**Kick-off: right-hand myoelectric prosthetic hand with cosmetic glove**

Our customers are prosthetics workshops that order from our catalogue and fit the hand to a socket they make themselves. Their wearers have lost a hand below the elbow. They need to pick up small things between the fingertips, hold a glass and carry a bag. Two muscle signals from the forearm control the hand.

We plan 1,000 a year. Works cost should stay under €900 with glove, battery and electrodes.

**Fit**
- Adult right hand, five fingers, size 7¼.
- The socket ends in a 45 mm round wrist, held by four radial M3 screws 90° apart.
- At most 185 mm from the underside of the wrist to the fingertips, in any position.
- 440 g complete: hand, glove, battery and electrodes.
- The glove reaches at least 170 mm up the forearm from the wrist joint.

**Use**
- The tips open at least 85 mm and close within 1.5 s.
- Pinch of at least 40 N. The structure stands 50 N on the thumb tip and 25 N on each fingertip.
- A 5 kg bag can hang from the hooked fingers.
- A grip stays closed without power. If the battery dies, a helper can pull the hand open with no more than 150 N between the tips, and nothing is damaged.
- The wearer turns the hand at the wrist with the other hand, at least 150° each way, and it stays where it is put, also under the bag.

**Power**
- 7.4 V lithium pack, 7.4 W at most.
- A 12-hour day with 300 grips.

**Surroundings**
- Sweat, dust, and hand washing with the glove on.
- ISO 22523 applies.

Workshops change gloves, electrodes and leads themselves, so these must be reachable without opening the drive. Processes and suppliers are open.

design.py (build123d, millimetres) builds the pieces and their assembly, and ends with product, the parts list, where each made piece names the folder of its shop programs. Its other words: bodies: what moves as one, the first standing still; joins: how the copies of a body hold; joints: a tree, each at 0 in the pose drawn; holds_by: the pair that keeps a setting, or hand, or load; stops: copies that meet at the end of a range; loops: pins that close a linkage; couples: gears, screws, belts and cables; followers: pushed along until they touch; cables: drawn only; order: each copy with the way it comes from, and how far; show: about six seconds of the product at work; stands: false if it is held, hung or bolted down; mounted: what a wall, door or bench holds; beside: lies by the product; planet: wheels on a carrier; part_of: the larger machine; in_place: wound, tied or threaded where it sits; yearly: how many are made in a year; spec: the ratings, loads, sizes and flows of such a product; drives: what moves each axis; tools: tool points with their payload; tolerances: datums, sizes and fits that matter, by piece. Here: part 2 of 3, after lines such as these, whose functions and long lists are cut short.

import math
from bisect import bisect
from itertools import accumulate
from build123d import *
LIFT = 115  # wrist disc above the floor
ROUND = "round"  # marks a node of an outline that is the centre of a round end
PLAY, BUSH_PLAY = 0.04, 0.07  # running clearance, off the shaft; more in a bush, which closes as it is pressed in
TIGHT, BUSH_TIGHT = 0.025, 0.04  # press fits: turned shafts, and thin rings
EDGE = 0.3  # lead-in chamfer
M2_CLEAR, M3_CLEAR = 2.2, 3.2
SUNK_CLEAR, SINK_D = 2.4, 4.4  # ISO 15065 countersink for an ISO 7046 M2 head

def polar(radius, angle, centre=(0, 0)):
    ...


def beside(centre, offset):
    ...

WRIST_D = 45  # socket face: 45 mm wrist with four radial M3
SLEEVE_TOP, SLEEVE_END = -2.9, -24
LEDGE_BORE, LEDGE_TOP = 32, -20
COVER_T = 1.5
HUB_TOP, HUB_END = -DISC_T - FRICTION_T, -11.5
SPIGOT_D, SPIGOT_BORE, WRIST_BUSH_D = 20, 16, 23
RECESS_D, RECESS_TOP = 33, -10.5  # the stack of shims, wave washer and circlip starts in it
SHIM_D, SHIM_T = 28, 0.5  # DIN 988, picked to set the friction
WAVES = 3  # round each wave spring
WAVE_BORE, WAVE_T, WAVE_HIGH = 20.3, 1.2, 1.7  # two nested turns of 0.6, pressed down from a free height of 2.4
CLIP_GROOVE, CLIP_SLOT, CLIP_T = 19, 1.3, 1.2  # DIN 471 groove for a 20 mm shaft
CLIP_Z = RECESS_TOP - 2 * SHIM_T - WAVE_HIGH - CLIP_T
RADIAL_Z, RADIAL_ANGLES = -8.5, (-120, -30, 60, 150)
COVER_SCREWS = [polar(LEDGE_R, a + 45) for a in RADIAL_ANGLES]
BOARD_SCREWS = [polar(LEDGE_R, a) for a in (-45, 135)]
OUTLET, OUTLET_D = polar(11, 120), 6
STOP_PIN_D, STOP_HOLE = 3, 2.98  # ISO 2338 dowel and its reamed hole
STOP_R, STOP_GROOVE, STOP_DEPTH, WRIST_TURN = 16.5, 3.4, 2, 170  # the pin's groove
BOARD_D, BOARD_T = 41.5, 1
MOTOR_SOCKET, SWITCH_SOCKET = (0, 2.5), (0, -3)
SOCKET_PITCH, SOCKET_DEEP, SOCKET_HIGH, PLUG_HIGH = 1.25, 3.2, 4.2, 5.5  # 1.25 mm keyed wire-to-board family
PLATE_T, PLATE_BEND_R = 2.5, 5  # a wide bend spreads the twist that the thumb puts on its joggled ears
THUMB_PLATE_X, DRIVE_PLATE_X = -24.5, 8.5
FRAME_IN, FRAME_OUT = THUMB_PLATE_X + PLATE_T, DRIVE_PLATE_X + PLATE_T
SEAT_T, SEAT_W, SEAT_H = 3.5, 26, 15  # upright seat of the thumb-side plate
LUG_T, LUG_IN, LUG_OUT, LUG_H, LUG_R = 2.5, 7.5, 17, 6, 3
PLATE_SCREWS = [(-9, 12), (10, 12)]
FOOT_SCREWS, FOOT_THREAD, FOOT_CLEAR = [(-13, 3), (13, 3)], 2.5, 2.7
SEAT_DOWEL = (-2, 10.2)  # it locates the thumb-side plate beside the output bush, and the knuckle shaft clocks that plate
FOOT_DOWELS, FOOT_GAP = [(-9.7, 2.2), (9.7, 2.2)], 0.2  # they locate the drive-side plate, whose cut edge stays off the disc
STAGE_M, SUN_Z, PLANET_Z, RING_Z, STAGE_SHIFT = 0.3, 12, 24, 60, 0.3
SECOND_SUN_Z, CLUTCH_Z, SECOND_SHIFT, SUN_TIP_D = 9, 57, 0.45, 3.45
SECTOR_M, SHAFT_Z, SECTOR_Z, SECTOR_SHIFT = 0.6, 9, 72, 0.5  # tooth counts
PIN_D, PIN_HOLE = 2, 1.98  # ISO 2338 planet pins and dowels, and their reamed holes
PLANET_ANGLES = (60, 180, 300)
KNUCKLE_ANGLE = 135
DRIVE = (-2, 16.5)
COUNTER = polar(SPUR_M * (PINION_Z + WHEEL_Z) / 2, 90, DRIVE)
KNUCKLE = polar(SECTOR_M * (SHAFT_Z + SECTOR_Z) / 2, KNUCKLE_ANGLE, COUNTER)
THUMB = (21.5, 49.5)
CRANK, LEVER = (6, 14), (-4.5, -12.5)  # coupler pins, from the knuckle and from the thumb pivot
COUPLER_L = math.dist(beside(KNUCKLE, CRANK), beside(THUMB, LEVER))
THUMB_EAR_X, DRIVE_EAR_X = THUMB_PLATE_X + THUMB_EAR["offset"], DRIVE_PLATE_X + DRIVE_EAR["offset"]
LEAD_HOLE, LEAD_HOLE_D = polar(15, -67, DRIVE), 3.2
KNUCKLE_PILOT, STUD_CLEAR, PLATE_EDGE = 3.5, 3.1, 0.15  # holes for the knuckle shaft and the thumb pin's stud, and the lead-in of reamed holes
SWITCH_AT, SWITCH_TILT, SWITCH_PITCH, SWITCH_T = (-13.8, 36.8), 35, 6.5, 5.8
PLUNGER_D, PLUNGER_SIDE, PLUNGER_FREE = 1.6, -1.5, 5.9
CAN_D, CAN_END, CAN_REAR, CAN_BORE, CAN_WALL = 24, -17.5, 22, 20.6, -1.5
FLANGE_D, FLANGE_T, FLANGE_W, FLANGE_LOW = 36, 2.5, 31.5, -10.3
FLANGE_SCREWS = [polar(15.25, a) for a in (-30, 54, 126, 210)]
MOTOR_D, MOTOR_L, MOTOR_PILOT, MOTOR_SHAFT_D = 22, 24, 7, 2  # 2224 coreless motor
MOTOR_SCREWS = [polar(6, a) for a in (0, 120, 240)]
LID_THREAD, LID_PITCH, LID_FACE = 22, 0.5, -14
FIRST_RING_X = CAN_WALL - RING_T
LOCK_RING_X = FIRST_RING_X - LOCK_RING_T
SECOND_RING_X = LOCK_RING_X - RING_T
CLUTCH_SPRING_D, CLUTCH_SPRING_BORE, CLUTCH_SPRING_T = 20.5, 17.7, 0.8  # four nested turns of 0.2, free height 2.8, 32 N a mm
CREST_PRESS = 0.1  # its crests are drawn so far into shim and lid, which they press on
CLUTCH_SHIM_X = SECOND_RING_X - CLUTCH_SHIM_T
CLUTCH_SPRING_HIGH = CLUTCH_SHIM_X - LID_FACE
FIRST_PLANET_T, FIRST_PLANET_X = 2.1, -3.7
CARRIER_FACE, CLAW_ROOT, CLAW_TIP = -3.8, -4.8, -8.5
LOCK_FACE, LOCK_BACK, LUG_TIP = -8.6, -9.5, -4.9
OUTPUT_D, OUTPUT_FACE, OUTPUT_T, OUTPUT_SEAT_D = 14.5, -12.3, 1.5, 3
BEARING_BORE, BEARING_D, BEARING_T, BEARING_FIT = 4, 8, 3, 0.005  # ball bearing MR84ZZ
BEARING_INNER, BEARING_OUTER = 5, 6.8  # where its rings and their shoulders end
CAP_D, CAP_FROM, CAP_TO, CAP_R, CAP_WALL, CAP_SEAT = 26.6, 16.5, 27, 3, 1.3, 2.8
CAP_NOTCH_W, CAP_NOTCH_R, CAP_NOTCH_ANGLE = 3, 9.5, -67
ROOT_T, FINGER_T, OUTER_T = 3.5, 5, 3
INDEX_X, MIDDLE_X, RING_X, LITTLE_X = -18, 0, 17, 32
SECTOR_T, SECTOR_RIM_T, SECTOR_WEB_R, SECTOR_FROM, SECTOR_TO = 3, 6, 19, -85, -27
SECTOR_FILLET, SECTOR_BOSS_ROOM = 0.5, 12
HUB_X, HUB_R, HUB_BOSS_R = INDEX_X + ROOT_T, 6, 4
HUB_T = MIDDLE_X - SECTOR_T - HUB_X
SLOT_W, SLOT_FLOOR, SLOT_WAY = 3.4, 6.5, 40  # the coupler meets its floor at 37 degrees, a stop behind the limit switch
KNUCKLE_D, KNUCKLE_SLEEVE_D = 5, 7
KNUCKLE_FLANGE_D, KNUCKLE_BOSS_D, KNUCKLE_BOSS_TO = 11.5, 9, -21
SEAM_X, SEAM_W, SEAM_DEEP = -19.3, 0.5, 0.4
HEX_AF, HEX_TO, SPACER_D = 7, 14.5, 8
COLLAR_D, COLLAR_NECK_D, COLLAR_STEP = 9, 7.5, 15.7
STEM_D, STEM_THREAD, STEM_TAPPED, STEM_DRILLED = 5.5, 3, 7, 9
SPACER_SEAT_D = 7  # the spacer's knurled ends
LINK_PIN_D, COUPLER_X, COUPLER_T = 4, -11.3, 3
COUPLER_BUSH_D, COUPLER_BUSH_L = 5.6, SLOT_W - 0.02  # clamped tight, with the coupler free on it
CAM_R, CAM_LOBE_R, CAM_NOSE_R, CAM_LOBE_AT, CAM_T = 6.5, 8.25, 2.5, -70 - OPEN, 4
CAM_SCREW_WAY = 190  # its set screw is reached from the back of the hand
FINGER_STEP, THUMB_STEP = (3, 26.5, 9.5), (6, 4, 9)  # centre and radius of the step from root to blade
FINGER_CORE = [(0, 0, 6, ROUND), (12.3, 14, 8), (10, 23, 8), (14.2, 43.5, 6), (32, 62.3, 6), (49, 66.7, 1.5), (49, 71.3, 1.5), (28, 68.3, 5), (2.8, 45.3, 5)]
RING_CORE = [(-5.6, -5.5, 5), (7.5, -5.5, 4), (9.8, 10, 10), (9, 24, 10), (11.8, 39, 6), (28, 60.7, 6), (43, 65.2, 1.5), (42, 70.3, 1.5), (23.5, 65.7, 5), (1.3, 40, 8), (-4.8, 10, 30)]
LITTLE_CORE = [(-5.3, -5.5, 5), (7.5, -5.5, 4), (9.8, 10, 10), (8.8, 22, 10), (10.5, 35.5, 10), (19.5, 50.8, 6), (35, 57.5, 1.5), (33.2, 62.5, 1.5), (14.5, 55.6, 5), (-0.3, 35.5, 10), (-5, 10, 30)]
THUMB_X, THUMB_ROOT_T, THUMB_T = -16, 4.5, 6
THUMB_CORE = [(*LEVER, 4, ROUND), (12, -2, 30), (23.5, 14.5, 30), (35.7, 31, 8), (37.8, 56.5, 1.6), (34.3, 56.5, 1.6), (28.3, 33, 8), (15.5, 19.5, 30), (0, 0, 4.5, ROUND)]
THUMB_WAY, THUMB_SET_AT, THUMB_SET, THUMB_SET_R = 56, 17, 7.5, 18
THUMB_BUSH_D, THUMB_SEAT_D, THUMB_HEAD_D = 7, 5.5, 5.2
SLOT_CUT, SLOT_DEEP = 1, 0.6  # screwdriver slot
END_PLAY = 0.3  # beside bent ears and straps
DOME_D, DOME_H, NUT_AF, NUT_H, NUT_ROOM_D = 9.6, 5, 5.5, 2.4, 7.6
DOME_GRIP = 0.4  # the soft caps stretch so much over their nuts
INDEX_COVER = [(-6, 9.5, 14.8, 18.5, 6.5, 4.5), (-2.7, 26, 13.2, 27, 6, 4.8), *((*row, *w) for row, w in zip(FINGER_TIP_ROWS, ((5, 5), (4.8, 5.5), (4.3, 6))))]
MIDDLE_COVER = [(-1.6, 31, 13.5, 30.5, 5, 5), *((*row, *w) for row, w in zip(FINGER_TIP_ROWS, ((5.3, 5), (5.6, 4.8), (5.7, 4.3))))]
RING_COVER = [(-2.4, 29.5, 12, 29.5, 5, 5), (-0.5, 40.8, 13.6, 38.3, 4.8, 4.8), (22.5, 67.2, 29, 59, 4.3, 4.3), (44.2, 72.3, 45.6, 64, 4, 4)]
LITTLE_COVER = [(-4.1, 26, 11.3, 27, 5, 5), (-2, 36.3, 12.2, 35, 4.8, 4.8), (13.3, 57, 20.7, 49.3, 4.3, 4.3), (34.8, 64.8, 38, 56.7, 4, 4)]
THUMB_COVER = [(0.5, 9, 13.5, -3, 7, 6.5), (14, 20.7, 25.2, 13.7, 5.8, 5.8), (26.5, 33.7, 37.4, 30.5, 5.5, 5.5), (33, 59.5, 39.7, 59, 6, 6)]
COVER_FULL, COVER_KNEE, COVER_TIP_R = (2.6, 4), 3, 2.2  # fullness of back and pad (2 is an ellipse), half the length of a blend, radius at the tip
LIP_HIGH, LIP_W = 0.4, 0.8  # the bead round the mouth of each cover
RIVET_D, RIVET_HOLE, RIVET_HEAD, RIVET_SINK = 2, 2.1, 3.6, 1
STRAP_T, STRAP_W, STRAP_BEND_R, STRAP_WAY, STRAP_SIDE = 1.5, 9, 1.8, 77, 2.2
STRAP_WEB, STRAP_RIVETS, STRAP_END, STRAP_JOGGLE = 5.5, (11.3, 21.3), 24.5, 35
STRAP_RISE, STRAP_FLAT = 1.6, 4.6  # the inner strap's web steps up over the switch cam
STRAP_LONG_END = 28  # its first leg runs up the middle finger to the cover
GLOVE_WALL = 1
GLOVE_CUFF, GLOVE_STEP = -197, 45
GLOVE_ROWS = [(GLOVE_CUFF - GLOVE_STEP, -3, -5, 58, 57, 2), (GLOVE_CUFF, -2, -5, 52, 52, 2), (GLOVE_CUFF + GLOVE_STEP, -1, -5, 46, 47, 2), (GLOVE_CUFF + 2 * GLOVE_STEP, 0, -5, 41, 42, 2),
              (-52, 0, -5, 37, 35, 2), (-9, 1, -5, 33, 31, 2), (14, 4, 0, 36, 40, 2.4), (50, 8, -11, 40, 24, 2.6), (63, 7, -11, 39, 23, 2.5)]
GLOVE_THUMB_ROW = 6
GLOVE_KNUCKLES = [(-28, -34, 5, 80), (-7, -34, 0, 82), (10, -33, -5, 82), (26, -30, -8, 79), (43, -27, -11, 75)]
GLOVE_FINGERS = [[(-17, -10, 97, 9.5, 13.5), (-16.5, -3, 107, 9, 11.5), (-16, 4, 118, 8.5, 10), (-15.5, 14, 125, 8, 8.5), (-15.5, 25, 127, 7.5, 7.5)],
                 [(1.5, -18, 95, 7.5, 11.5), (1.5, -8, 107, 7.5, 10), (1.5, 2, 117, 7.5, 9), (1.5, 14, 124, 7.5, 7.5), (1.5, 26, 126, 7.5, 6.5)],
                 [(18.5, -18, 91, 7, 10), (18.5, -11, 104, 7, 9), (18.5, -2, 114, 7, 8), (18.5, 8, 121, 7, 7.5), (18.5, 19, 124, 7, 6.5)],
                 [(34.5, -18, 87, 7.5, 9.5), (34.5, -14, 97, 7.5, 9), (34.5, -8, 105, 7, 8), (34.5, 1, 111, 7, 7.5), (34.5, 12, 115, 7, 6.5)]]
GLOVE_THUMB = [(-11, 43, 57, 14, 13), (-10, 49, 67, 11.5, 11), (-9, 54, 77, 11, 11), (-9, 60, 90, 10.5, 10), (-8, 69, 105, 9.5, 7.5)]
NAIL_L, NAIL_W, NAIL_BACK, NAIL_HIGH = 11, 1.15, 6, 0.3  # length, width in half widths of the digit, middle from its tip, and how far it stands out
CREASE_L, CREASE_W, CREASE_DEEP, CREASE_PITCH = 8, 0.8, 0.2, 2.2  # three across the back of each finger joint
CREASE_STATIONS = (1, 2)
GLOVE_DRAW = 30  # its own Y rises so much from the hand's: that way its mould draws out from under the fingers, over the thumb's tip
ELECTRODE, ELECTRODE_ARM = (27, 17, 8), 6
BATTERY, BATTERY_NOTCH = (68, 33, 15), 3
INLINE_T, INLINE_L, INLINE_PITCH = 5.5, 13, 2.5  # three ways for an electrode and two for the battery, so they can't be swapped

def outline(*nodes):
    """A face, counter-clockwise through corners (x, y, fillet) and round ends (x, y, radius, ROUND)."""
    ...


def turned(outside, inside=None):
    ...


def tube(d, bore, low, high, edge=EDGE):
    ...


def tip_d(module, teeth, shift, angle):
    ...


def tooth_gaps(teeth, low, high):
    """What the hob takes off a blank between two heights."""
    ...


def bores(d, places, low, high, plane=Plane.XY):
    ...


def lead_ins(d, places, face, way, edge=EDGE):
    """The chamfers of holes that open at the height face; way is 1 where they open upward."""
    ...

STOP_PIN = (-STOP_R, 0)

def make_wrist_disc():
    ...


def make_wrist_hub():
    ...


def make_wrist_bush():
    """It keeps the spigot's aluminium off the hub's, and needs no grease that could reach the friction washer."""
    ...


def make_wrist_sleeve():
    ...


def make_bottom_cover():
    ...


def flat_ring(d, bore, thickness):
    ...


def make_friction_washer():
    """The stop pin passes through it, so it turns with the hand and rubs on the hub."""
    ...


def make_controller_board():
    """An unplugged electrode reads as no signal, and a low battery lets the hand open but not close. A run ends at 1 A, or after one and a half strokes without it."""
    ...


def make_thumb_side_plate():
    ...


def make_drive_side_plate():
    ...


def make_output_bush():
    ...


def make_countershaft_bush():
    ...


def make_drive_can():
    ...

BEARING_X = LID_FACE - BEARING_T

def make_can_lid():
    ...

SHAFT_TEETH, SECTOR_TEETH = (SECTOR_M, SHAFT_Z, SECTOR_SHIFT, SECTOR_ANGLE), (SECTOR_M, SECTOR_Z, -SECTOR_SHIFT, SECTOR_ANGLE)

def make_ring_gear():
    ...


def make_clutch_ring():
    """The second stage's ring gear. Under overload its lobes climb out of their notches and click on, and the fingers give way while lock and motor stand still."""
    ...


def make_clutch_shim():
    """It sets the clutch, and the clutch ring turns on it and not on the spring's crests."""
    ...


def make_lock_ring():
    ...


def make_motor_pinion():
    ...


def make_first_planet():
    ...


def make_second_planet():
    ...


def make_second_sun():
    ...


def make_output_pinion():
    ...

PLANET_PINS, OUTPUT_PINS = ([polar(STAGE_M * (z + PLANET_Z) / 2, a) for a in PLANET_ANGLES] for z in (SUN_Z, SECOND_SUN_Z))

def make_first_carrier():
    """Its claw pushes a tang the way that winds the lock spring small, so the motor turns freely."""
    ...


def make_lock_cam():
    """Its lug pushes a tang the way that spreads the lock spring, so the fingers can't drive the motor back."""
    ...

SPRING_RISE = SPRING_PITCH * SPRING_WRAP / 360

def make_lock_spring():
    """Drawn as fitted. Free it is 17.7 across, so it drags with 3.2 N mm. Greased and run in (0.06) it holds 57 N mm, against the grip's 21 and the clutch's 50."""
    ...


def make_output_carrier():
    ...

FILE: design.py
def cap_body(inner=False):
    """The cap's outside, or the room in it: a seat on the can's neck, a shoulder, and room for the motor's rear."""
    r, seat, top = CAP_D / 2, CAN_D / 2 + 0.04, CAP_TO - CAP_WALL
    nodes = ([(CAN_D / 2 + 0.2, CAP_FROM, 0), (seat, CAN_REAR - CAP_SEAT, 0), (seat, CAN_REAR, EDGE), (CAN_D / 2 - 0.5, CAN_REAR, 0), (CAN_D / 2 - 0.6, top, CAP_R - CAP_WALL), (0, top, 0)]
             if inner else [(r, CAP_FROM, 0), (r - 0.2, CAP_TO, CAP_R), (0, CAP_TO, 0)])
    with BuildPart() as body:
        with BuildSketch(Plane.XZ):
            add(outline((0, CAP_FROM, 0), *nodes))
        revolve(axis=Axis.Z)
    return body.part


def cap_notch():
    with BuildPart() as notch:
        with BuildSketch(Plane.XY.offset(CAN_REAR + 0.5)):
            with Locations((CAP_NOTCH_R, 0)):
                Rectangle(CAP_D / 4, CAP_NOTCH_W, align=(Align.MIN, Align.CENTER))
        extrude(amount=CAP_TO - CAN_REAR, taper=-3)
    return notch.part


def make_drive_cap():
    with BuildPart() as cap:
        add(cap_body())
        add([cap_body(inner=True), cap_notch()], mode=Mode.SUBTRACT)
    return cap.part


# ---- Finger group

STUD_END, PILOT_END, STEM_END = THUMB_PLATE_X - 2.9, FRAME_IN - 1.3, LITTLE_X + OUTER_T + END_PLAY
HEX_CORNERS = HEX_AF / math.cos(math.radians(30))
KNUCKLE_JOURNAL, KNUCKLE_SEAT, STEM_JOURNAL = KNUCKLE_D - PLAY, KNUCKLE_D + TIGHT, STEM_D - BUSH_PLAY
KNUCKLE_SHAFT = ([(3, STUD_END, EDGE), (3, PILOT_END), (KNUCKLE_PILOT - PLAY, PILOT_END, 0.1), (KNUCKLE_PILOT - PLAY, FRAME_IN), (KNUCKLE_JOURNAL, FRAME_IN, 0.1),
                  (KNUCKLE_JOURNAL, DRIVE_PLATE_X), (KNUCKLE_SEAT, DRIVE_PLATE_X + EDGE), (KNUCKLE_SEAT, FRAME_OUT), (HEX_CORNERS, FRAME_OUT, 0.5), (HEX_CORNERS, HEX_TO, 0.5),
                  (STEM_JOURNAL, HEX_TO), (STEM_JOURNAL, STEM_END, EDGE)], None)
# Only the index core is pressed on. Hub, sector and middle core slide on; the coupler pin clocks them, and its nuts clamp them
KNUCKLE_SLEEVE = ([(KNUCKLE_BOSS_D, FRAME_IN + 0.1, 0.2), (KNUCKLE_BOSS_D, KNUCKLE_BOSS_TO), (KNUCKLE_FLANGE_D, KNUCKLE_BOSS_TO, EDGE), (KNUCKLE_FLANGE_D, INDEX_X, 0.2),
                   (KNUCKLE_SLEEVE_D + TIGHT, INDEX_X), (KNUCKLE_SLEEVE_D + TIGHT, HUB_X - 0.5), (KNUCKLE_SLEEVE_D - PLAY, HUB_X), (KNUCKLE_SLEEVE_D - PLAY, DRIVE_PLATE_X - 0.1, 0.4)],
                  [(KNUCKLE_D, FRAME_IN + 0.1, EDGE), (KNUCKLE_D, DRIVE_PLATE_X - 0.1, 0.2)])
COLLAR = ([(COLLAR_NECK_D, HEX_TO, 0.2), (COLLAR_NECK_D, COLLAR_STEP), (COLLAR_D, COLLAR_STEP, 0.2), (COLLAR_D, RING_X - END_PLAY, 0.2)], [(STEM_D, HEX_TO, EDGE), (STEM_D, RING_X - END_PLAY, EDGE)])
SPACER_SEAT = SPACER_SEAT_D + BUSH_TIGHT
SPACER = ([(SPACER_SEAT, RING_X, 0.2), (SPACER_SEAT, RING_X + OUTER_T), (SPACER_D, RING_X + OUTER_T, 0.1), (SPACER_D, LITTLE_X, 0.1), (SPACER_SEAT, LITTLE_X), (SPACER_SEAT, LITTLE_X + OUTER_T, 0.2)],
          [(STEM_D, RING_X, 0.15), (STEM_D, LITTLE_X + OUTER_T, 0.15)])
COUPLER_PIN = ([(3, INDEX_X - 3.2, EDGE), (3, INDEX_X + 1.2), (LINK_PIN_D - PLAY, INDEX_X + 1.2, EDGE), (LINK_PIN_D - PLAY, MIDDLE_X + ROOT_T - 0.2, EDGE), (3, MIDDLE_X + ROOT_T - 0.2), (3, MIDDLE_X + ROOT_T + STRAP_T + 2.8, EDGE)], None)


def make_knuckle_shaft():
    """Shaft, hexagon and the outer fingers' stem are one solid piece that lies in both plates, with no thread where it bends most. 200 N on the little knuckle gives 370 MPa."""
    with BuildPart() as shaft:
        with BuildSketch(Plane.XY.offset(STUD_END)):
            RegularPolygon(HEX_AF / 2, 6, major_radius=False)
        extrude(amount=STEM_END - STUD_END)
        add(turned(*KNUCKLE_SHAFT), mode=Mode.INTERSECT)
        add([bores(STEM_THREAD, [(0, 0)], STEM_END - STEM_TAPPED, STEM_END), bores(2.5, [(0, 0)], STEM_END - STEM_DRILLED, STEM_END)], mode=Mode.SUBTRACT)
    return shaft.part


def make_knuckle_sleeve():
    with BuildPart() as sleeve:
        add(turned(*KNUCKLE_SLEEVE))
        add(turned(*tube(2 * KNUCKLE_FLANGE_D, KNUCKLE_FLANGE_D - 2 * SEAM_DEEP, SEAM_X, SEAM_X + SEAM_W, 0)), mode=Mode.SUBTRACT)
    return sleeve.part


def make_finger_collar():
    return turned(*COLLAR)


def make_finger_spacer():
    """The bush of ring and little finger. Its knurled ends are pressed into both cores, so it carries the little finger's torque past the outer strap and its rivets."""
    return turned(*SPACER)


def make_coupler_pin():
    return turned(*COUPLER_PIN)


GROUP_HOLES = [(KNUCKLE_SLEEVE_D, [(0, 0)]), (LINK_PIN_D, [CRANK])]


def hub_face(grown=0):
    return outline((0, 0, HUB_R + grown, ROUND), (*CRANK, HUB_BOSS_R + grown, ROUND))


SLOT_Z = COUPLER_X + COUPLER_T / 2 - HUB_X


def make_finger_hub():
    with BuildPart() as hub:
        extrude(hub_face(), HUB_T)
        for d, places in GROUP_HOLES:
            add([bores(d, places, 0, HUB_T), *lead_ins(d, places, 0, -1)], mode=Mode.SUBTRACT)
        with Locations(Location((*polar(SLOT_FLOOR, SLOT_WAY), SLOT_Z), (0, 0, SLOT_WAY))):  # the coupler's slot
            Box(4 * HUB_R, 8 * HUB_R, SLOT_W, align=(Align.MIN, Align.CENTER, Align.CENTER), mode=Mode.SUBTRACT)
    return hub.part


def sector_face(stock=0):
    rim = tip_d(*SECTOR_TEETH) / 2
    with BuildSketch() as blank:
        add(outline((0, 0, HUB_R, ROUND), (*polar(rim * 0.9, SECTOR_FROM - 9), 2), (*polar(rim * 1.2, SECTOR_FROM + 4), 0), (*polar(rim * 1.2, SECTOR_TO - 4), 0),
                    (*polar(rim * 0.85, SECTOR_TO + 6), 2), (9, 0, 8), (*CRANK, HUB_BOSS_R, ROUND)))
        Circle(rim + stock, mode=Mode.INTERSECT)
    return blank.face()


def make_sector_gear():
    with BuildPart() as recess:
        Cylinder(SECTOR_WEB_R, SECTOR_RIM_T - SECTOR_T, align=(Align.CENTER, Align.CENTER, Align.MIN))
        fillet(recess.edges().sort_by(Axis.Z)[-1], SECTOR_FILLET)
    with BuildPart() as sector:
        extrude(sector_face(), SECTOR_RIM_T)
        add([recess.part, bores(SECTOR_BOSS_ROOM, [CRANK], 0, SECTOR_RIM_T - SECTOR_T)], mode=Mode.SUBTRACT)
        add(tooth_gaps(SECTOR_TEETH, 0, SECTOR_RIM_T), mode=Mode.SUBTRACT)
        for d, places in GROUP_HOLES:
            add([bores(d, places, 0, SECTOR_RIM_T), *lead_ins(d, places, SECTOR_RIM_T - SECTOR_T, -1)], mode=Mode.SUBTRACT)
    return sector.part


def cam_face():
    return outline((0, 0, CAM_R, ROUND), (*polar(CAM_LOBE_R - CAM_NOSE_R, CAM_LOBE_AT), CAM_NOSE_R, ROUND))


def make_switch_cam():
    """Set so that the limit switch clicks 4 degrees before full opening, and the controller runs on for a tenth of a second. Its peak can't bottom the plunger."""
    with BuildPart() as cam:
        extrude(cam_face(), CAM_T)
        add(bores(KNUCKLE_SLEEVE_D, [(0, 0)], 0, CAM_T), mode=Mode.SUBTRACT)
        add(bores(2, [(0, CAM_T / 2)], 0, CAM_LOBE_R, Plane.YZ).rotate(Axis.Z, CAM_SCREW_WAY), mode=Mode.SUBTRACT)  # M2
    return cam.part


def root_face(step):
    """The part of a digit that is milled thinner: all below a round step."""
    y, z, radius = step
    with BuildSketch() as root:
        with Locations((y, z)):
            Circle(radius)
            Rectangle(4 * radius, 5 * radius, align=(Align.CENTER, Align.MAX))
    return root.face()


def finger_core(side):
    """The root lies from z = 0 to its thickness; the blade stands out on the side of the other gripping finger."""
    with BuildPart() as core:
        with BuildSketch(Plane.XY.offset(0 if side > 0 else ROOT_T - FINGER_T)):
            add(outline(*FINGER_CORE))
        extrude(amount=FINGER_T)
        with BuildSketch(Plane.XY.offset(ROOT_T if side > 0 else 0)):
            add(root_face(FINGER_STEP))
        extrude(amount=side * FINGER_T, mode=Mode.SUBTRACT)
        for d, places in GROUP_HOLES:
            add([bores(d, places, 0, ROOT_T), *lead_ins(d, places, 0, -1)], mode=Mode.SUBTRACT)
    return core.part


def make_index_core():
    return finger_core(1)


def make_middle_core():
    return finger_core(-1)


THUMB_BEND = math.radians(THUMB_SET) * (THUMB_SET_R + THUMB_T / 2)


def across_thumb(along):
    """The plane across the flat thumb, so far into its bend."""
    return Plane(origin=(*polar(THUMB_SET_AT + along, THUMB_WAY), 0), z_dir=(*polar(1, THUMB_WAY), 0))


def set_over(shape, along):
    """What lies so far into the bend on the flat thumb, taken to its place on the bent one."""
    axis = Axis((*polar(THUMB_SET_AT, THUMB_WAY), THUMB_T + THUMB_SET_R), (*polar(1, THUMB_WAY - 90), 0))
    return shape.translate((*polar(-along, THUMB_WAY), 0)).rotate(axis, THUMB_SET * along / THUMB_BEND)


def make_thumb_core():
    with BuildPart() as blank:
        extrude(outline(*THUMB_CORE), THUMB_T)
    flat = blank.solid()
    cuts = [(along, flat.split(across_thumb(along)).faces().filter_by(across_thumb(along))[0]) for along in (0, THUMB_BEND / 2, THUMB_BEND)]
    with BuildPart() as core:
        add(flat.split(across_thumb(0), Keep.BOTTOM))
        loft([set_over(face, along) for along, face in cuts])
        add(set_over(flat.split(across_thumb(THUMB_BEND)), THUMB_BEND))
        with BuildSketch(Plane.XY.offset(THUMB_ROOT_T)):
            add(root_face(THUMB_STEP))
        extrude(amount=THUMB_T, mode=Mode.SUBTRACT)
        add([bores(THUMB_SEAT_D, [(0, 0)], 0, THUMB_T), bores(LINK_PIN_D, [LEVER], 0, THUMB_T)], mode=Mode.SUBTRACT)  # the lever's hole is M4
    return core.part


STRAP_ORIGIN = polar(STRAP_SIDE, STRAP_WAY + 90)
RIVETS = [polar(s, STRAP_WAY, STRAP_ORIGIN) for s in STRAP_RIVETS]


def outer_core(nodes, side):
    """side: 1 if the spacer enters from above, -1 from below; then the rivets' heads are sunk in the upper face."""
    with BuildPart() as core:
        extrude(outline(*nodes), OUTER_T)
        add([bores(SPACER_SEAT_D, [(0, 0)], 0, OUTER_T), bores(RIVET_HOLE, RIVETS, 0, OUTER_T)], mode=Mode.SUBTRACT)
        add(lead_ins(SPACER_SEAT_D, [(0, 0)], OUTER_T * (side > 0), side, PLATE_EDGE), mode=Mode.SUBTRACT)
        if side < 0:
            add(bores(RIVET_HEAD, RIVETS, OUTER_T - RIVET_SINK, OUTER_T), mode=Mode.SUBTRACT)
    return core.part


def make_ring_core():
    return outer_core(RING_CORE, 1)


def make_little_core():
    return outer_core(LITTLE_CORE, -1)


# A strap's X runs across the hand from its first leg, Y along the fingers, Z across its width.
STRAP_PIN = tuple((Vector(CRANK) - Vector(STRAP_ORIGIN)).rotate(Axis.Z, -STRAP_WAY))[:2]
INNER_SPAN, OUTER_SPAN = RING_X - MIDDLE_X - ROOT_T, LITTLE_X - RING_X - OUTER_T
STRAP_EYE_R = 3.5
LONG_GRIP, SHORT_GRIP = OUTER_T + 2 * STRAP_T, OUTER_T - RIVET_SINK + STRAP_T  # of the rivets


def strap_line(span, rise):
    """Corners of the strap's middle line, from the first leg to the second."""
    left, right, web = STRAP_T / 2, span - STRAP_T / 2, STRAP_WEB + STRAP_T / 2
    step = [(left + STRAP_FLAT, web + rise), (left + STRAP_FLAT + rise / math.tan(math.radians(STRAP_JOGGLE)), web)] if rise else []
    return [(left, STRAP_WEB + STRAP_RISE + 3.5), (left, web + rise), *step, (right, web), (right, STRAP_WEB + STRAP_RISE + 3.5)]


def strap_leg(pinned):
    """A leg seen from the side, as (along the finger, across the strap): with two rivet holes, or the eye for the coupler pin."""
    root, half = STRAP_WEB + STRAP_RISE + 3.5, STRAP_W / 2
    eye, end = ([(*STRAP_PIN, STRAP_EYE_R, ROUND)], STRAP_LONG_END) if pinned else ([], STRAP_END)
    return outline((root, half, 0), (root, -half, 0), *eye, (end, -half, 2), (end, half, 2))


def strap(span, rise):
    with BuildPart() as part:
        with BuildSketch():
            with BuildLine():
                FilletPolyline(*strap_line(span, rise), radius=STRAP_BEND_R + STRAP_T / 2)
            trace(line_width=STRAP_T)
        extrude(amount=STRAP_W / 2, both=True)
        for x, pinned in ((0, bool(rise)), (span - STRAP_T, False)):
            with BuildSketch(Plane.YZ.offset(x)):
                add(strap_leg(pinned))
            extrude(amount=STRAP_T)
            d, places = (M3_CLEAR, [STRAP_PIN]) if pinned else (RIVET_HOLE, [(s, 0) for s in STRAP_RIVETS])
            add(bores(d, places, x, x + STRAP_T, Plane.YZ), mode=Mode.SUBTRACT)
    return part.part


def make_inner_strap():
    return strap(INNER_SPAN, STRAP_RISE)


def make_outer_strap():
    return strap(OUTER_SPAN, 0)


def core_middle(name, at):
    """The height of a core's middle plane at a place on its outline."""
    if name == "thumb":
        along = Vector(at[0], at[1]).dot(Vector(polar(1, THUMB_WAY)))
        return THUMB_T / 2 + (along - THUMB_SET_AT - THUMB_BEND / 2) * math.tan(math.radians(THUMB_SET))
    return {"index": FINGER_T / 2, "middle": ROOT_T - FINGER_T / 2}.get(name, OUTER_T / 2)


def cover_section(name, row, inset=0):
    """An oval across the digit, narrow at the back and full at the pad."""
    back, pad, (below, above) = Vector(row[:2]), Vector(row[2:4]), row[4:]
    half = (pad - back) / 2 - (pad - back).normalized() * inset

    def place(angle):
        u, v = polar(1, angle)
        full = COVER_FULL[u > 0]
        size = (abs(u) ** full + abs(v) ** full) ** (-1 / full)
        at = (back + pad) / 2 + half * (u * size)
        return Vector(at.X, at.Y, core_middle(name, tuple(at)) + ((above if v > 0 else below) - 1.3 * inset) * v * size)

    return Wire([Edge.make_spline([place(a + 15 * k) for k in range(13)], parameters=list(range(13))) for a in (90, 270)])


def cover_body(name, rows):
    """A digit's soft cover as a solid: lofted through its rows, blended at each knee, rounded at the tip and beaded at the mouth."""
    run = [0, *accumulate(math.dist(a[:4], b[:4]) / math.sqrt(2) for a, b in zip(rows, rows[1:]))]

    def straight(s):
        k = min(max(bisect(run, s), 1), len(rows) - 1)
        return [a + (b - a) * (s - run[k - 1]) / (run[k] - run[k - 1]) for a, b in zip(rows[k - 1], rows[k])]

    blended = lambda s: [sum(column) / 7 for column in zip(*(straight(s + COVER_KNEE * k / 3) for k in range(-3, 4)))]
    length = run[-1] - COVER_TIP_R
    count = round(length / 2.5)
    sections = [cover_section(name, blended(length * k / count)) for k in range(count + 1)]
    sections += [cover_section(name, blended(length + ahead), COVER_TIP_R - left) for left, ahead in (polar(COVER_TIP_R, a) for a in (30, 55, 80))]
    lip = [cover_section(name, blended(s), inset) for s, inset in ((0, -LIP_HIGH), (LIP_W, -LIP_HIGH), (3 * LIP_W, LIP_HIGH))]
    return Solid.make_loft(sections).fuse(Solid.make_loft(lip, ruled=True))


def cover_forms(name):
    """A cover's outside, and the core that it is moulded over."""
    rows, core = {"index": (INDEX_COVER, make_index_core), "middle": (MIDDLE_COVER, make_middle_core), "ring": (RING_COVER, make_ring_core),
                  "little": (LITTLE_COVER, make_little_core), "thumb": (THUMB_COVER, make_thumb_core)}[name]
    with BuildPart() as body:
        add(cover_body(name, rows))
        if name == "index":
            with BuildSketch(Plane.XY.offset(ROOT_T)):  # room for the finger hub
                add(hub_face(0.5))
            extrude(amount=FINGER_T, mode=Mode.SUBTRACT)
            add(bores(NUT_ROOM_D, [CRANK], -FINGER_T, 2 * FINGER_T), mode=Mode.SUBTRACT)
    return body.part, core()


def cover(name):
    body, core = cover_forms(name)
    with BuildPart() as part:
        add(body)
        add(core, mode=Mode.SUBTRACT)
    return part.part


def make_index_cover():
    return cover("index")


def make_middle_cover():
    return cover("middle")


def make_ring_cover():
    return cover("ring")


def make_little_cover():
    return cover("little")


def make_thumb_cover():
    return cover("thumb")


# ---- Thumb and coupler

THUMB_IN, THUMB_OUT = THUMB_EAR_X + PLATE_T, DRIVE_EAR_X + PLATE_T + END_PLAY
LEVER_FACE = THUMB_X + THUMB_ROOT_T
THUMB_BUSH = ([(THUMB_SEAT_D + TIGHT, THUMB_IN + END_PLAY, EDGE), (THUMB_SEAT_D + TIGHT, LEVER_FACE), (THUMB_BUSH_D, LEVER_FACE), (THUMB_BUSH_D, DRIVE_EAR_X - END_PLAY, EDGE)],
              [(LINK_PIN_D, THUMB_IN + END_PLAY, 0.15), (LINK_PIN_D, DRIVE_EAR_X - END_PLAY, EDGE)])
THUMB_PIN = ([(3, THUMB_EAR_X - 2.9, EDGE), (3, THUMB_IN), (LINK_PIN_D - PLAY, THUMB_IN, 0.1), (LINK_PIN_D - PLAY, THUMB_OUT), (THUMB_HEAD_D, THUMB_OUT), (THUMB_HEAD_D, THUMB_OUT + 1.2, 0.2)], None)
COUPLER_EYES = [(0, 0), (COUPLER_L, 0)]
COUPLER_BUSH = tube(COUPLER_BUSH_D - PLAY, LINK_PIN_D, 0, COUPLER_BUSH_L, 0.1)


def make_thumb_bush():
    return turned(*THUMB_BUSH)


def make_thumb_pin():
    with BuildPart() as pin:
        add(turned(*THUMB_PIN))
        with Locations((0, 0, THUMB_PIN[0][-1][1])):
            Box(2 * THUMB_HEAD_D, SLOT_CUT, 2 * SLOT_DEEP, mode=Mode.SUBTRACT)
    return pin.part


def coupler_face():
    waist = [(COUPLER_L * 0.45, side * 2.8, 120) for side in (-1, 1)]
    return outline((0, 0, 3.9, ROUND), waist[0], (COUPLER_L, 0, 4.2, ROUND), waist[1])


def make_coupler():
    with BuildPart() as link:
        extrude(coupler_face(), COUPLER_T)
        add(bores(COUPLER_BUSH_D, COUPLER_EYES, 0, COUPLER_T), mode=Mode.SUBTRACT)
    return link.part


def make_coupler_bush():
    return turned(*COUPLER_BUSH)


def dome_body():
    with BuildPart() as dome:
        with BuildSketch(Plane.XZ):
            with BuildLine():
                TangentArc((0, DOME_H), (DOME_D / 2, 0.5), tangent=(1, 0))
                Polyline((DOME_D / 2, 0.5), (DOME_D / 2 + 0.02, 0), (0, 0), (0, DOME_H))
            make_face()
        revolve(axis=Axis.Z)
    return dome.part


def dome_room():
    with BuildPart() as room:  # grips an ISO 4032 M3 nut
        with BuildSketch():
            RegularPolygon((NUT_AF - DOME_GRIP) / 2, 6, major_radius=False)
        extrude(amount=NUT_H + 0.1)
        Cone(1.9, 1.8, NUT_H + 0.9, align=(Align.CENTER, Align.CENTER, Align.MIN))
    return room.part


def make_pivot_cap():
    with BuildPart() as cap:
        add(dome_body())
        add(dome_room(), mode=Mode.SUBTRACT)
    return cap.part


# ---- Glove: a subdivision surface over a cage of rings, one bicubic patch to each of its quads

def glove_cage():
    points, quads = [], []

    def ring(places):
        points.extend(places)
        return list(range(len(points) - len(places), len(points)))

    def band(a, b, skip=()):
        quads.extend((a[k - 1], a[k], b[k], b[k - 1]) for k in range(len(a)) if k not in skip)

    def close(loop):
        quads.extend((loop[k], loop[k + 1], loop[-k - 2], loop[-k - 1]) for k in range(len(loop) // 2 - 1))

    def digit(loop, stations, start):
        n = len(loop)
        spine, grown = [sum((points[k] for k in loop), Vector()) / n, *(Vector(s[:3]) for s in stations)], 3 / (2 + math.cos(2 * math.pi / n))
        for k, (*_, wide, deep) in enumerate(stations, 1):
            way = (spine[min(k + 1, len(stations))] - spine[k - 1]).normalized()
            section = Plane(spine[k], x_dir=Vector(1, 0, 0) - way * way.X, z_dir=way)
            ahead = ring([section.from_local_coords((wide * u, deep * v)) for u, v in (polar(grown, start + 360 * i / n) for i in range(n))])
            band(loop, ahead)
            loop = ahead
        close(loop)

    full = lambda v, n: math.copysign(abs(v) ** (2 / n), v) * 3 / (2 + math.cos(math.pi / 5))
    spokes = [polar(1, 198 + 36 * k) for k in range(10)]
    rings = [ring([Vector(x + a * full(u, n), y + b * full(v, n), z) for u, v in spokes]) for z, x, y, a, b, n in GLOVE_ROWS]
    rings.append(ring([Vector(x, back, z) for x, back, _, z in GLOVE_KNUCKLES] + [Vector(x, palm, z) for x, _, palm, z in GLOVE_KNUCKLES[::-1]]))
    close(rings[0][::-1])
    for k, (a, b) in enumerate(zip(rings, rings[1:])):
        band(a, b, (8, 9) if k == GLOVE_THUMB_ROW else ())
    low, high, top = rings[GLOVE_THUMB_ROW], rings[GLOVE_THUMB_ROW + 1], rings[-1]
    digit([*low[7:], *high[:6:-1]], GLOVE_THUMB, 30)
    for k, stations in enumerate(GLOVE_FINGERS):
        digit([top[k], top[k + 1], top[8 - k], top[9 - k]], stations, 225)
    return points, quads


def smoothed(points, quads):
    """The patches' control nets."""
    corners = [q[k:] + q[:k] for q in quads for k in range(4)]
    fans = [[c for c in corners if c[0] == v] for v in range(len(points))]
    inner = {c[:2]: (points[c[0]] * len(fans[c[0]]) + (points[c[1]] + points[c[3]]) * 2 + points[c[2]]) / (len(fans[c[0]]) + 5) for c in corners}
    edge = {(c[0], c[3]): (inner[c[:2]] + inner[c[0], c[3]]) / 2 for c in corners}
    on = [sum((inner[c[:2]] for c in fan), Vector()) / len(fan) for fan in fans]
    return [[[on[a], edge[a, d], edge[d, a], on[d]], [edge[a, b], inner[a, b], inner[d, a], edge[d, c]],
             [edge[b, a], inner[b, c], inner[c, d], edge[c, d]], [on[b], edge[b, c], edge[c, b], on[c]]] for a, b, c, d in quads]


def set_in(nets, inset):
    """The nets of a surface that lies so far inside."""
    normals = {}
    for net in nets:
        face = Face.make_bezier_surface(net)
        for i, row in enumerate(net):
            for j, p in enumerate(row):
                normals[tuple(p)] = normals.get(tuple(p), Vector()) + face.normal_at(i / 3, j / 3)
    through = lambda a, b, c, d: (a, (b * 18 - a * 5 - c * 9 + d * 2) / 6, (c * 18 - d * 5 - b * 9 + a * 2) / 6, d)  # a cubic's poles from four points on it
    moves = [zip(*(through(*column) for column in zip(*(through(*(normals[tuple(p)].normalized() * inset for p in row)) for row in net)))) for net in nets]
    return [[[p - m for p, m in zip(*rows)] for rows in zip(net, move)] for net, move in zip(nets, moves)]

def glove_skin(inset=0):
    """The faces of the glove's outside, or of its inside, and their rim at the cuff."""
    nets = set_in([net for net in smoothed(*glove_cage()) if net[1][1].Z > GLOVE_CUFF], inset)
    nets = [[[Vector(p.X, p.Y, p.Z if p.Z > GLOVE_CUFF + GLOVE_WALL else GLOVE_CUFF) for p in row] for row in net] for net in nets]
    faces = [Face.make_bezier_surface(net) for net in nets]
    return faces, Wire([e for f in faces for e in f.edges() if (e @ 0.5).Z < GLOVE_CUFF + 0.01])


def glove_solid(inset=0):
    faces, rim = glove_skin(inset)
    return Solid(Shell([*faces, Face(rim)]))


def digit_back(stations, k, side=1):
    """A plane through a digit's middle at that station, with Y toward its tip and Z out of its back."""
    way = (Vector(stations[min(k + 1, len(stations) - 1)][:3]) - Vector(stations[k - 1][:3])).normalized()
    wide = (Vector(1, 0, 0) - way * way.X) * side
    return Plane(stations[k][:3], x_dir=wide, z_dir=wide.cross(way))


def glove_outside():
    """The hand's form, with its nails and the creases of its finger joints."""
    with BuildPart() as nails:
        for stations, side in (*((finger, 1) for finger in GLOVE_FINGERS), (GLOVE_THUMB, -1)):
            *_, wide, deep = stations[-1]
            with BuildSketch(digit_back(stations, len(stations) - 1, side)):
                with Locations((0, -NAIL_BACK)):
                    RectangleRounded(NAIL_W * wide, NAIL_L, wide / 2)
            extrude(amount=1.5 * deep)
        add(glove_solid(-NAIL_HIGH), mode=Mode.INTERSECT)
    with BuildPart() as creases:
        for finger in GLOVE_FINGERS:
            for k in CREASE_STATIONS:
                with BuildSketch(digit_back(finger, k)):
                    with GridLocations(0, CREASE_PITCH, 1, 3):
                        SlotOverall(CREASE_L, CREASE_W)
                extrude(amount=1.5 * finger[k][-1])
        add(glove_solid(CREASE_DEEP), mode=Mode.SUBTRACT)
    with BuildPart() as hand:
        add([glove_solid(), nails.part])
        add(creases.part, mode=Mode.SUBTRACT)
    return hand.solid()


def make_glove():
    with BuildPart() as glove:
        add(glove_outside().rotate(Axis.X, -GLOVE_DRAW))
        add(glove_solid(GLOVE_WALL).rotate(Axis.X, -GLOVE_DRAW), mode=Mode.SUBTRACT)
    return glove.part


# ---- Bought parts

def cross_screw(d, length, head_d, head_h, rim):
    """A cross-recessed screw: pan or truss head on z = 0, or with no rim a countersunk head under it."""
    with BuildPart() as screw:
        with BuildSketch(Plane.XZ):
            with BuildLine():
                if rim:
                    TangentArc((0, head_h), (head_d / 2, rim), tangent=(1, 0))
                    Polyline((head_d / 2, rim), (head_d / 2, 0), (d / 2, 0), (d / 2, d / 8 - length), (3 * d / 8, -length), (0, -length), (0, head_h))
                else:
                    Polyline((0, 0), (head_d / 2, 0), (head_d / 2, (head_d - SINK_D) / 2), (d / 2, (d - SINK_D) / 2), (d / 2, d / 8 - length), (3 * d / 8, -length), (0, -length), close=True)
            make_face()
        revolve(axis=Axis.Z)
        for turn in (0, 90):
            with BuildSketch(Plane.XZ.rotated((0, 0, turn))):
                Polygon((-0.55 * d, head_h), (-0.15 * d, head_h - 0.45 * d), (0.15 * d, head_h - 0.45 * d), (0.55 * d, head_h), align=None)
            extrude(amount=0.12 * d, both=True, mode=Mode.SUBTRACT)
    return screw.part


def make_truss_screw(d, length):
    return cross_screw(d, length, *{2.5: (5.7, 1.5), 3: (6.6, 1.9)}[d], 0.3)


def make_pan_screw(length):
    return cross_screw(2, length, 4, 1.6, 0.7)


def make_sunk_screw(length):
    return cross_screw(2, length, 3.8, 0, 0)


def key_socket(across_flats, top, depth):
    with BuildPart() as socket:
        with BuildSketch(Plane.XY.offset(top)):
            RegularPolygon(across_flats / 2, 6, major_radius=False)
        extrude(amount=-depth)
    return socket.part


def make_link_screw():
    with BuildPart() as screw:
        with BuildSketch(Plane.XZ):
            with BuildLine():
                RadiusArc((1.5, 2.2), (3.8, 0.3), 4.2)
                Polyline((3.8, 0.3), (3.8, 0), (2, 0), (2, -7.5), (1.5, -8), (0, -8), (0, 2.2), (1.5, 2.2))
            make_face()
        revolve(axis=Axis.Z)
        add(key_socket(2.5, 2.2, 1.4), mode=Mode.SUBTRACT)
    return screw.part


def make_set_screw():
    with BuildPart() as screw:
        add(turned([(2, -3, 0.25), (2, 0)]))
        add(key_socket(0.9, 0, 1.2), mode=Mode.SUBTRACT)
    return screw.part


def make_nut(domed=False):
    with BuildPart() as nut:
        with BuildSketch():
            RegularPolygon(NUT_AF / 2, 6, major_radius=False)
        extrude(amount=NUT_H)
        add(turned([(6.4, 0, 0.4), (6.4, NUT_H, 0.4)]), mode=Mode.INTERSECT)
        if domed:
            with Locations((0, 0, NUT_H)):
                Cylinder(2.6, 3.6, align=(Align.CENTER, Align.CENTER, Align.MIN))
            fillet(nut.edges().sort_by(Axis.Z)[-1], 2.4)
        add(bores(3, [(0, 0)], 0, 3.6), mode=Mode.SUBTRACT)
    return nut.part


def make_rivet(grip):
    with BuildPart() as rivet:
        with BuildSketch(Plane.XZ):
            with BuildLine():
                TangentArc((0, 1.2), (1.75, 0), tangent=(1, 0))
                Polyline((1.75, 0), (RIVET_D / 2, 0), (RIVET_D / 2, -grip), (1.75, -grip))
                TangentArc((0, -grip - 1.2), (1.75, -grip), tangent=(1, 0))
                Line((0, 1.2), (0, -grip - 1.2))
            make_face()
        revolve(axis=Axis.Z)
    return rivet.part


def make_dowel(d, length):
    return turned([(d, 0, d / 10), (d, length, d / 10)])


def make_bearing_ring(inner):
    return flat_ring(BEARING_INNER, BEARING_BORE, BEARING_T) if inner else flat_ring(BEARING_D, BEARING_INNER + 0.2, BEARING_T)


def make_shim():
    return flat_ring(SHIM_D, SPIGOT_D, SHIM_T)


def wave_spring(d, bore, thickness, high):
    """A nested wave spring, pressed down to that height."""
    wave = (high - thickness) / 2
    rims = [Edge.make_spline([(*polar(size / 2, a), wave + wave * math.cos(math.radians(WAVES * a))) for a in range(0, 360, 10)], periodic=True) for size in (bore, d)]
    with BuildPart() as spring:
        extrude(Face.make_surface_from_curves(*rims), amount=thickness, dir=(0, 0, 1))
    return spring.part


def make_wave_washer():
    return wave_spring(SHIM_D, WAVE_BORE, WAVE_T, WAVE_HIGH)


def make_clutch_spring():
    return wave_spring(CLUTCH_SPRING_D, CLUTCH_SPRING_BORE, CLUTCH_SPRING_T, CLUTCH_SPRING_HIGH + 2 * CREST_PRESS)


def make_circlip():
    inner, width, lug, gap = CLIP_GROOVE / 2, 2.6, 4, 3.6
    with BuildPart() as ring:
        with BuildSketch() as flat:
            with Locations((0, 0.2 * width)):
                Circle(inner + 0.8 * width)
            with Locations(*[(side * (gap + lug) / 2, -0.6 * inner) for side in (-1, 1)]):
                Rectangle(lug, inner + lug, align=(Align.CENTER, Align.MAX))
            Circle(inner + lug, mode=Mode.INTERSECT)
            Circle(inner, mode=Mode.SUBTRACT)
            Rectangle(gap, inner + 2 * lug, align=(Align.CENTER, Align.MAX), mode=Mode.SUBTRACT)
            fillet(flat.vertices(), 0.15 * width)
            with Locations(*[polar(inner + lug / 2, -90 + side * 19) for side in (-1, 1)]):
                Circle(1, mode=Mode.SUBTRACT)
        extrude(amount=CLIP_T)
    return ring.part


def make_grommet(hole, bore, panel, lip):
    d = hole + 2 * lip
    return turned([(d, -lip, lip / 3), (d, 0), (hole, 0), (hole, panel), (d, panel), (d, panel + lip, lip / 3)], [(bore, -lip, lip / 5), (bore, panel + lip, lip / 5)])


def make_motor():
    with BuildPart() as motor:
        add(turned([(MOTOR_PILOT - 0.02, -1), (MOTOR_PILOT - 0.02, 0), (MOTOR_D, 0, EDGE), (MOTOR_D, MOTOR_L, 0.8)]))
        add([bores(MOTOR_SHAFT_D + 0.1, [(0, 0)], -1, MOTOR_L - 2), bores(2, MOTOR_SCREWS, 0, 3.5)], mode=Mode.SUBTRACT)
    return motor.part


def make_motor_shaft():
    return turned([(MOTOR_SHAFT_D, FIRST_PLANET_X, 0.2), (MOTOR_SHAFT_D, MOTOR_L - 2.1)])


def make_switch_case():
    with BuildPart() as case:
        with Locations((0, 1.75, SWITCH_T / 2)):
            Box(12.8, 6.5, SWITCH_T)
        chamfer(case.edges().filter_by(Axis.Z), 0.4)
        add(bores(2, [(side * SWITCH_PITCH / 2, 0) for side in (-1, 1)], 0, SWITCH_T), mode=Mode.SUBTRACT)
        add(bores(PLUNGER_D + 0.1, [(PLUNGER_SIDE, SWITCH_T / 2)], -5, -2.8, Plane.XZ), mode=Mode.SUBTRACT)
    return case.part


def make_switch_plunger():
    with BuildPart() as plunger:
        add(bores(PLUNGER_D, [(PLUNGER_SIDE, SWITCH_T / 2)], -PLUNGER_FREE, -3.8, Plane.XZ))
        fillet(plunger.edges().group_by(Axis.Y)[-1], PLUNGER_D / 5)
    return plunger.part


SWITCH_TERMINALS = [(x, -5, SWITCH_T / 2) for x in (-5.08, 0, 5.08)]


def make_switch_terminals():
    with BuildPart() as tabs:
        with Locations(*SWITCH_TERMINALS):
            Box(0.5, 3.5, 1.2, align=(Align.CENTER, Align.MIN, Align.CENTER))
    return tabs.part


def plug_face(ways, play=0):
    with BuildSketch() as face:
        Rectangle(SOCKET_PITCH * (ways - 1) + 2.2 + play, SOCKET_DEEP - 0.9 + play)
        with Locations((0, 0.45)):  # key
            Rectangle(1 + play, SOCKET_DEEP - 0.9 + play)
    return face.face()


def make_socket(ways):
    with BuildPart() as socket:
        Box(SOCKET_PITCH * (ways - 1) + 3, SOCKET_DEEP, SOCKET_HIGH, align=(Align.CENTER, Align.CENTER, Align.MIN))
        with BuildSketch(Plane.XY.offset(1.2)):
            add(plug_face(ways, -0.04))
        extrude(amount=SOCKET_HIGH, mode=Mode.SUBTRACT)
    return socket.part


def make_plug(ways):
    with BuildPart() as plug:
        with BuildSketch(Plane.XY.offset(1.2)):
            add(plug_face(ways))
        extrude(amount=PLUG_HIGH - 1.2)
    return plug.part


def make_inline_plug(ways):
    """A mated pair of keyed flat plugs, each with its sleeve and boot."""
    width, body, sleeve = INLINE_PITCH * ways + 1, 4, 6
    with BuildPart() as plug:
        Box(width - 1.5, INLINE_T - 1.5, body, align=(Align.CENTER, Align.CENTER, Align.MIN))
        with BuildSketch(Plane.XY.offset(body)):
            RectangleRounded(width, INLINE_T, 1.5)
        extrude(amount=sleeve)
        with BuildSketch(Plane.XY.offset(body + sleeve)):
            RectangleRounded(width - 1.5, INLINE_T - 1.5, 1.4)
        with BuildSketch(Plane.XY.offset(INLINE_L)):
            RectangleRounded(width - 2.5, INLINE_T - 2.5, 1)
        loft()
        mirror(about=Plane.XY)
        with Locations((0, (INLINE_T - 1.5) / 2, body / 2)):  # a latch window for each contact
            with GridLocations(INLINE_PITCH * 0.8, 0, ways, 1):
                Box(1, 1, 1.6, mode=Mode.SUBTRACT)
    return plug.part


def make_electrode_case():
    with BuildPart() as case:
        with BuildSketch():
            RectangleRounded(*ELECTRODE[:2], 4)
        extrude(amount=ELECTRODE[2])
        fillet(case.edges().group_by(Axis.Z)[-1], 1.5)
        for side in (-1, 1):  # suspension arms; the lead enters through one
            with Locations(Location((side * ELECTRODE[0] / 2, 0, INLINE_T / 2), (0, side * 90, 0))):
                Cone(1.8, 1.4, ELECTRODE_ARM, align=(Align.CENTER, Align.CENTER, Align.MIN))
    return case.part


def make_electrode_contacts():
    with BuildPart() as bars:
        with BuildSketch(Plane.XY.offset(ELECTRODE[2])):
            with GridLocations(8.5, 0, 3, 1):
                RectangleRounded(4.2, 10, 1.5)
        extrude(amount=1.2)
        fillet(bars.edges().group_by(Axis.Z)[-1], 0.8)
    return bars.part


def make_battery_case():
    length, width, height = BATTERY
    with BuildPart() as case:
        with BuildSketch():
            RectangleRounded(length + 3, width + 3, 3.5)
        extrude(amount=1.5)
        with BuildSketch():
            RectangleRounded(length, width, 2.5)
        extrude(amount=height)
        fillet(case.edges().group_by(Axis.Z)[-1], 1.2)
        with Locations((7 - length / 2, 0, height)):  # off switch in its recess
            Box(9, 18, 3, mode=Mode.SUBTRACT)
            Box(4, 7, 3)
            with Locations((2, 0, -0.8)):  # the bar that it slides on
                Box(2, 18, 1.4)
            with Locations((5.5, 0, 0)):  # room for a fingernail
                Box(3, 3, 3, mode=Mode.SUBTRACT)
        with Locations((length / 2 - 8.5, 0, height)):  # seam of the contact block
            Box(0.4, 14, 0.6, mode=Mode.SUBTRACT)
        with Locations(*[(1.5 - length / 2, side * 11, height) for side in (-1, 1)]):  # notches for the catch
            Box(5, 2.5, 6, mode=Mode.SUBTRACT)
        with Locations((length / 2, 0, height)):  # the lead's notch
            Box(2 * BATTERY_NOTCH, BATTERY_NOTCH, 2 * BATTERY_NOTCH, mode=Mode.SUBTRACT)
        with Locations(*[(length / 2 - 4, side * 8, height) for side in (-1, 1)]):  # contact screws, sunk in the lid
            Cylinder(2.3, 2, mode=Mode.SUBTRACT)
            with Locations((0, 0, -1)):
                add(cross_screw(2, 3, 3.8, 1.3, 0.5))
    return case.part


# ---- Places

HAND = Pos(0, 0, LIFT)
FLIP = Rot(180, 0, 0)


def across(x, at=(0, 0), turn=0):
    """A piece whose Z runs along x, with its origin at (y, z) = at."""
    return HAND * Plane.YZ.location * Location((*at, x), (0, 0, turn))


def spot(x, at):
    return [x, at[0], at[1] + LIFT]


def radial(angle):
    return HAND * Rot(0, 0, angle) * Pos(WRIST_D / 2, 0, RADIAL_Z) * Rot(0, 90, 0)


def strap_place(x):
    return across(x, beside(KNUCKLE, STRAP_ORIGIN), STRAP_WAY) * Plane.YZ.location.inverse()


CRANK_AT, LEVER_AT = beside(KNUCKLE, CRANK), beside(THUMB, LEVER)
COUPLER_WAY = math.degrees(math.atan2(LEVER_AT[1] - CRANK_AT[1], LEVER_AT[0] - CRANK_AT[0]))
MESH = KNUCKLE_ANGLE - 180
COUNTER_TURN = KNUCKLE_ANGLE + 180 / SHAFT_Z + MESH * SECTOR_Z / SHAFT_Z
CLUTCH_TURN = 180 / CLUTCH_Z
SWITCH_PLACE = across(DRIVE_PLATE_X, SWITCH_AT, SWITCH_TILT) * Rot(0, 180, 0)
BOARD_TOP = LEDGE_TOP + BOARD_T

if __name__ == "__main__":
    truss, nut, dome, shim = make_truss_screw(3, 6), make_nut(), make_pivot_cap(), make_shim()
    planet_pin, first_planet, second_planet = make_dowel(PIN_D, 4), make_first_planet(), make_second_planet()
    flange_screw, motor_screw, foot_screw = make_sunk_screw(5), make_sunk_screw(4), make_truss_screw(FOOT_THREAD, 5)
    board_screw, cover_screw, switch_screw = make_pan_screw(4), make_pan_screw(5), make_pan_screw(8)
    counter_bush, foot_dowel = make_countershaft_bush(), make_dowel(PIN_D, PLATE_T + LUG_T)
    long_rivet, short_rivet = make_rivet(LONG_GRIP), make_rivet(SHORT_GRIP)
    coupler_bush, inline, electrode, contacts = make_coupler_bush(), make_inline_plug(3), make_electrode_case(), make_electrode_contacts()
    assembly = Compound(children=[
        HAND * make_wrist_hub(),  # Wrist hub-1
        HAND * make_wrist_bush(),  # Wrist bush-1
        HAND * make_wrist_sleeve(),  # Wrist sleeve-1
        HAND * Pos(0, 0, SLEEVE_END - COVER_T) * make_bottom_cover(),  # Bottom cover-1
        HAND * Pos(*OUTLET, SLEEVE_END - COVER_T) * make_grommet(OUTLET_D, 4, COVER_T, 1.5),  # Grommet-1
        HAND * Pos(0, 0, LEDGE_TOP) * make_controller_board(),  # Controller board-1
        HAND * Pos(*MOTOR_SOCKET, BOARD_TOP) * make_socket(2),  # Motor socket-1
        HAND * Pos(*MOTOR_SOCKET, BOARD_TOP) * make_plug(2),  # Motor plug-1
        HAND * Pos(*SWITCH_SOCKET, BOARD_TOP) * make_socket(3),  # Switch socket-1
        HAND * Pos(*SWITCH_SOCKET, BOARD_TOP) * make_plug(3),  # Switch plug-1
        *[HAND * Pos(*p, BOARD_TOP) * board_screw for p in BOARD_SCREWS],  # Board screw
        *[HAND * Pos(*p, SLEEVE_END - COVER_T) * FLIP * cover_screw for p in COVER_SCREWS],  # Cover screw
        *[radial(a) * truss for a in RADIAL_ANGLES],  # Truss screw
        HAND * Pos(0, 0, HUB_TOP) * make_friction_washer(),  # Friction washer-1
        *[HAND * Pos(0, 0, z) * shim for z in (RECESS_TOP - SHIM_T, CLIP_Z + CLIP_T)],  # Shim
        HAND * Pos(0, 0, RECESS_TOP - SHIM_T - WAVE_HIGH) * make_wave_washer(),  # Wave washer-1
        HAND * Pos(0, 0, CLIP_Z) * make_circlip(),  # Circlip-1
        HAND * make_wrist_disc(),  # Wrist disc-1
        HAND * Pos(*STOP_PIN, HUB_TOP - STOP_DEPTH + 0.3) * make_dowel(STOP_PIN_D, 8),  # Stop pin-1
        across(THUMB_PLATE_X) * make_thumb_side_plate(),  # Thumb-side plate-1
        across(DRIVE_PLATE_X) * make_drive_side_plate(),  # Drive-side plate-1
        *[across(THUMB_PLATE_X, p) * FLIP * truss for p in PLATE_SCREWS],  # Truss screw
        *[across(FRAME_OUT + LUG_T, p) * foot_screw for p in FOOT_SCREWS],  # Foot screw
        across(THUMB_PLATE_X, SEAT_DOWEL) * make_dowel(PIN_D, PLATE_T + SEAT_T),  # Seat dowel-1
        *[across(DRIVE_PLATE_X, p) * foot_dowel for p in FOOT_DOWELS],  # Foot dowel
        across(THUMB_PLATE_X, DRIVE) * make_output_bush(),  # Output bush-1
        *[across(x, COUNTER) * counter_bush for x in (DRIVE_PLATE_X, THUMB_PLATE_X)],  # Countershaft bush
        across(DRIVE_PLATE_X, LEAD_HOLE) * make_grommet(LEAD_HOLE_D, 2.3, PLATE_T, 0.6),  # Lead sleeve-1
        across(0, DRIVE) * make_drive_can(),  # Drive can-1
        *[across(FRAME_OUT + FLANGE_T, beside(DRIVE, p)) * flange_screw for p in FLANGE_SCREWS],  # Flange screw
        across(0, DRIVE, CAP_NOTCH_ANGLE) * make_drive_cap(),  # Drive cap-1
        across(0, DRIVE) * make_motor(),  # Motor-1
        across(0, DRIVE) * make_motor_shaft(),  # Motor shaft-1
        *[across(CAN_WALL, beside(DRIVE, p)) * FLIP * motor_screw for p in MOTOR_SCREWS],  # Motor screw
        across(0, DRIVE) * make_motor_pinion(),  # Motor pinion-1
        across(FIRST_RING_X, DRIVE, 180 / RING_Z) * make_ring_gear(),  # Ring gear-1
        across(SECOND_RING_X, DRIVE, CLUTCH_TURN) * make_clutch_ring(),  # Clutch ring-1
        across(CLUTCH_SHIM_X, DRIVE) * make_clutch_shim(),  # Clutch shim-1
        across(LID_FACE - CREST_PRESS, DRIVE) * make_clutch_spring(),  # Clutch spring-1
        *[across(FIRST_PLANET_X, beside(DRIVE, p), a + 180 / PLANET_Z) * first_planet for p, a in zip(PLANET_PINS, PLANET_ANGLES)],  # First planet
        *[across(SECOND_RING_X, beside(DRIVE, p), a) * second_planet for p, a in zip(OUTPUT_PINS, PLANET_ANGLES)],  # Second planet
        *[across(x, beside(DRIVE, p)) * planet_pin for x, pins in ((CAN_WALL - 4.2, PLANET_PINS), (OUTPUT_FACE - OUTPUT_T, OUTPUT_PINS)) for p in pins],  # Planet pin
        across(0, DRIVE) * make_first_carrier(),  # First carrier-1
        across(LOCK_RING_X, DRIVE, CLUTCH_TURN) * make_lock_ring(),  # Lock ring-1
        across((LOCK_FACE + CLAW_ROOT - SPRING_RISE) / 2, DRIVE) * make_lock_spring(),  # Lock spring-1
        across(0, DRIVE) * make_lock_cam(),  # Lock cam-1
        across(0, DRIVE) * make_second_sun(),  # Second sun-1
        across(0, DRIVE) * make_output_carrier(),  # Output carrier-1
        across(BEARING_X, DRIVE) * make_bearing_ring(True),  # Bearing inner ring-1
        across(BEARING_X, DRIVE) * make_bearing_ring(False),  # Bearing outer ring-1
        across(0, DRIVE) * make_can_lid(),  # Can lid-1
        across(0, DRIVE) * make_output_pinion(),  # Output pinion-1
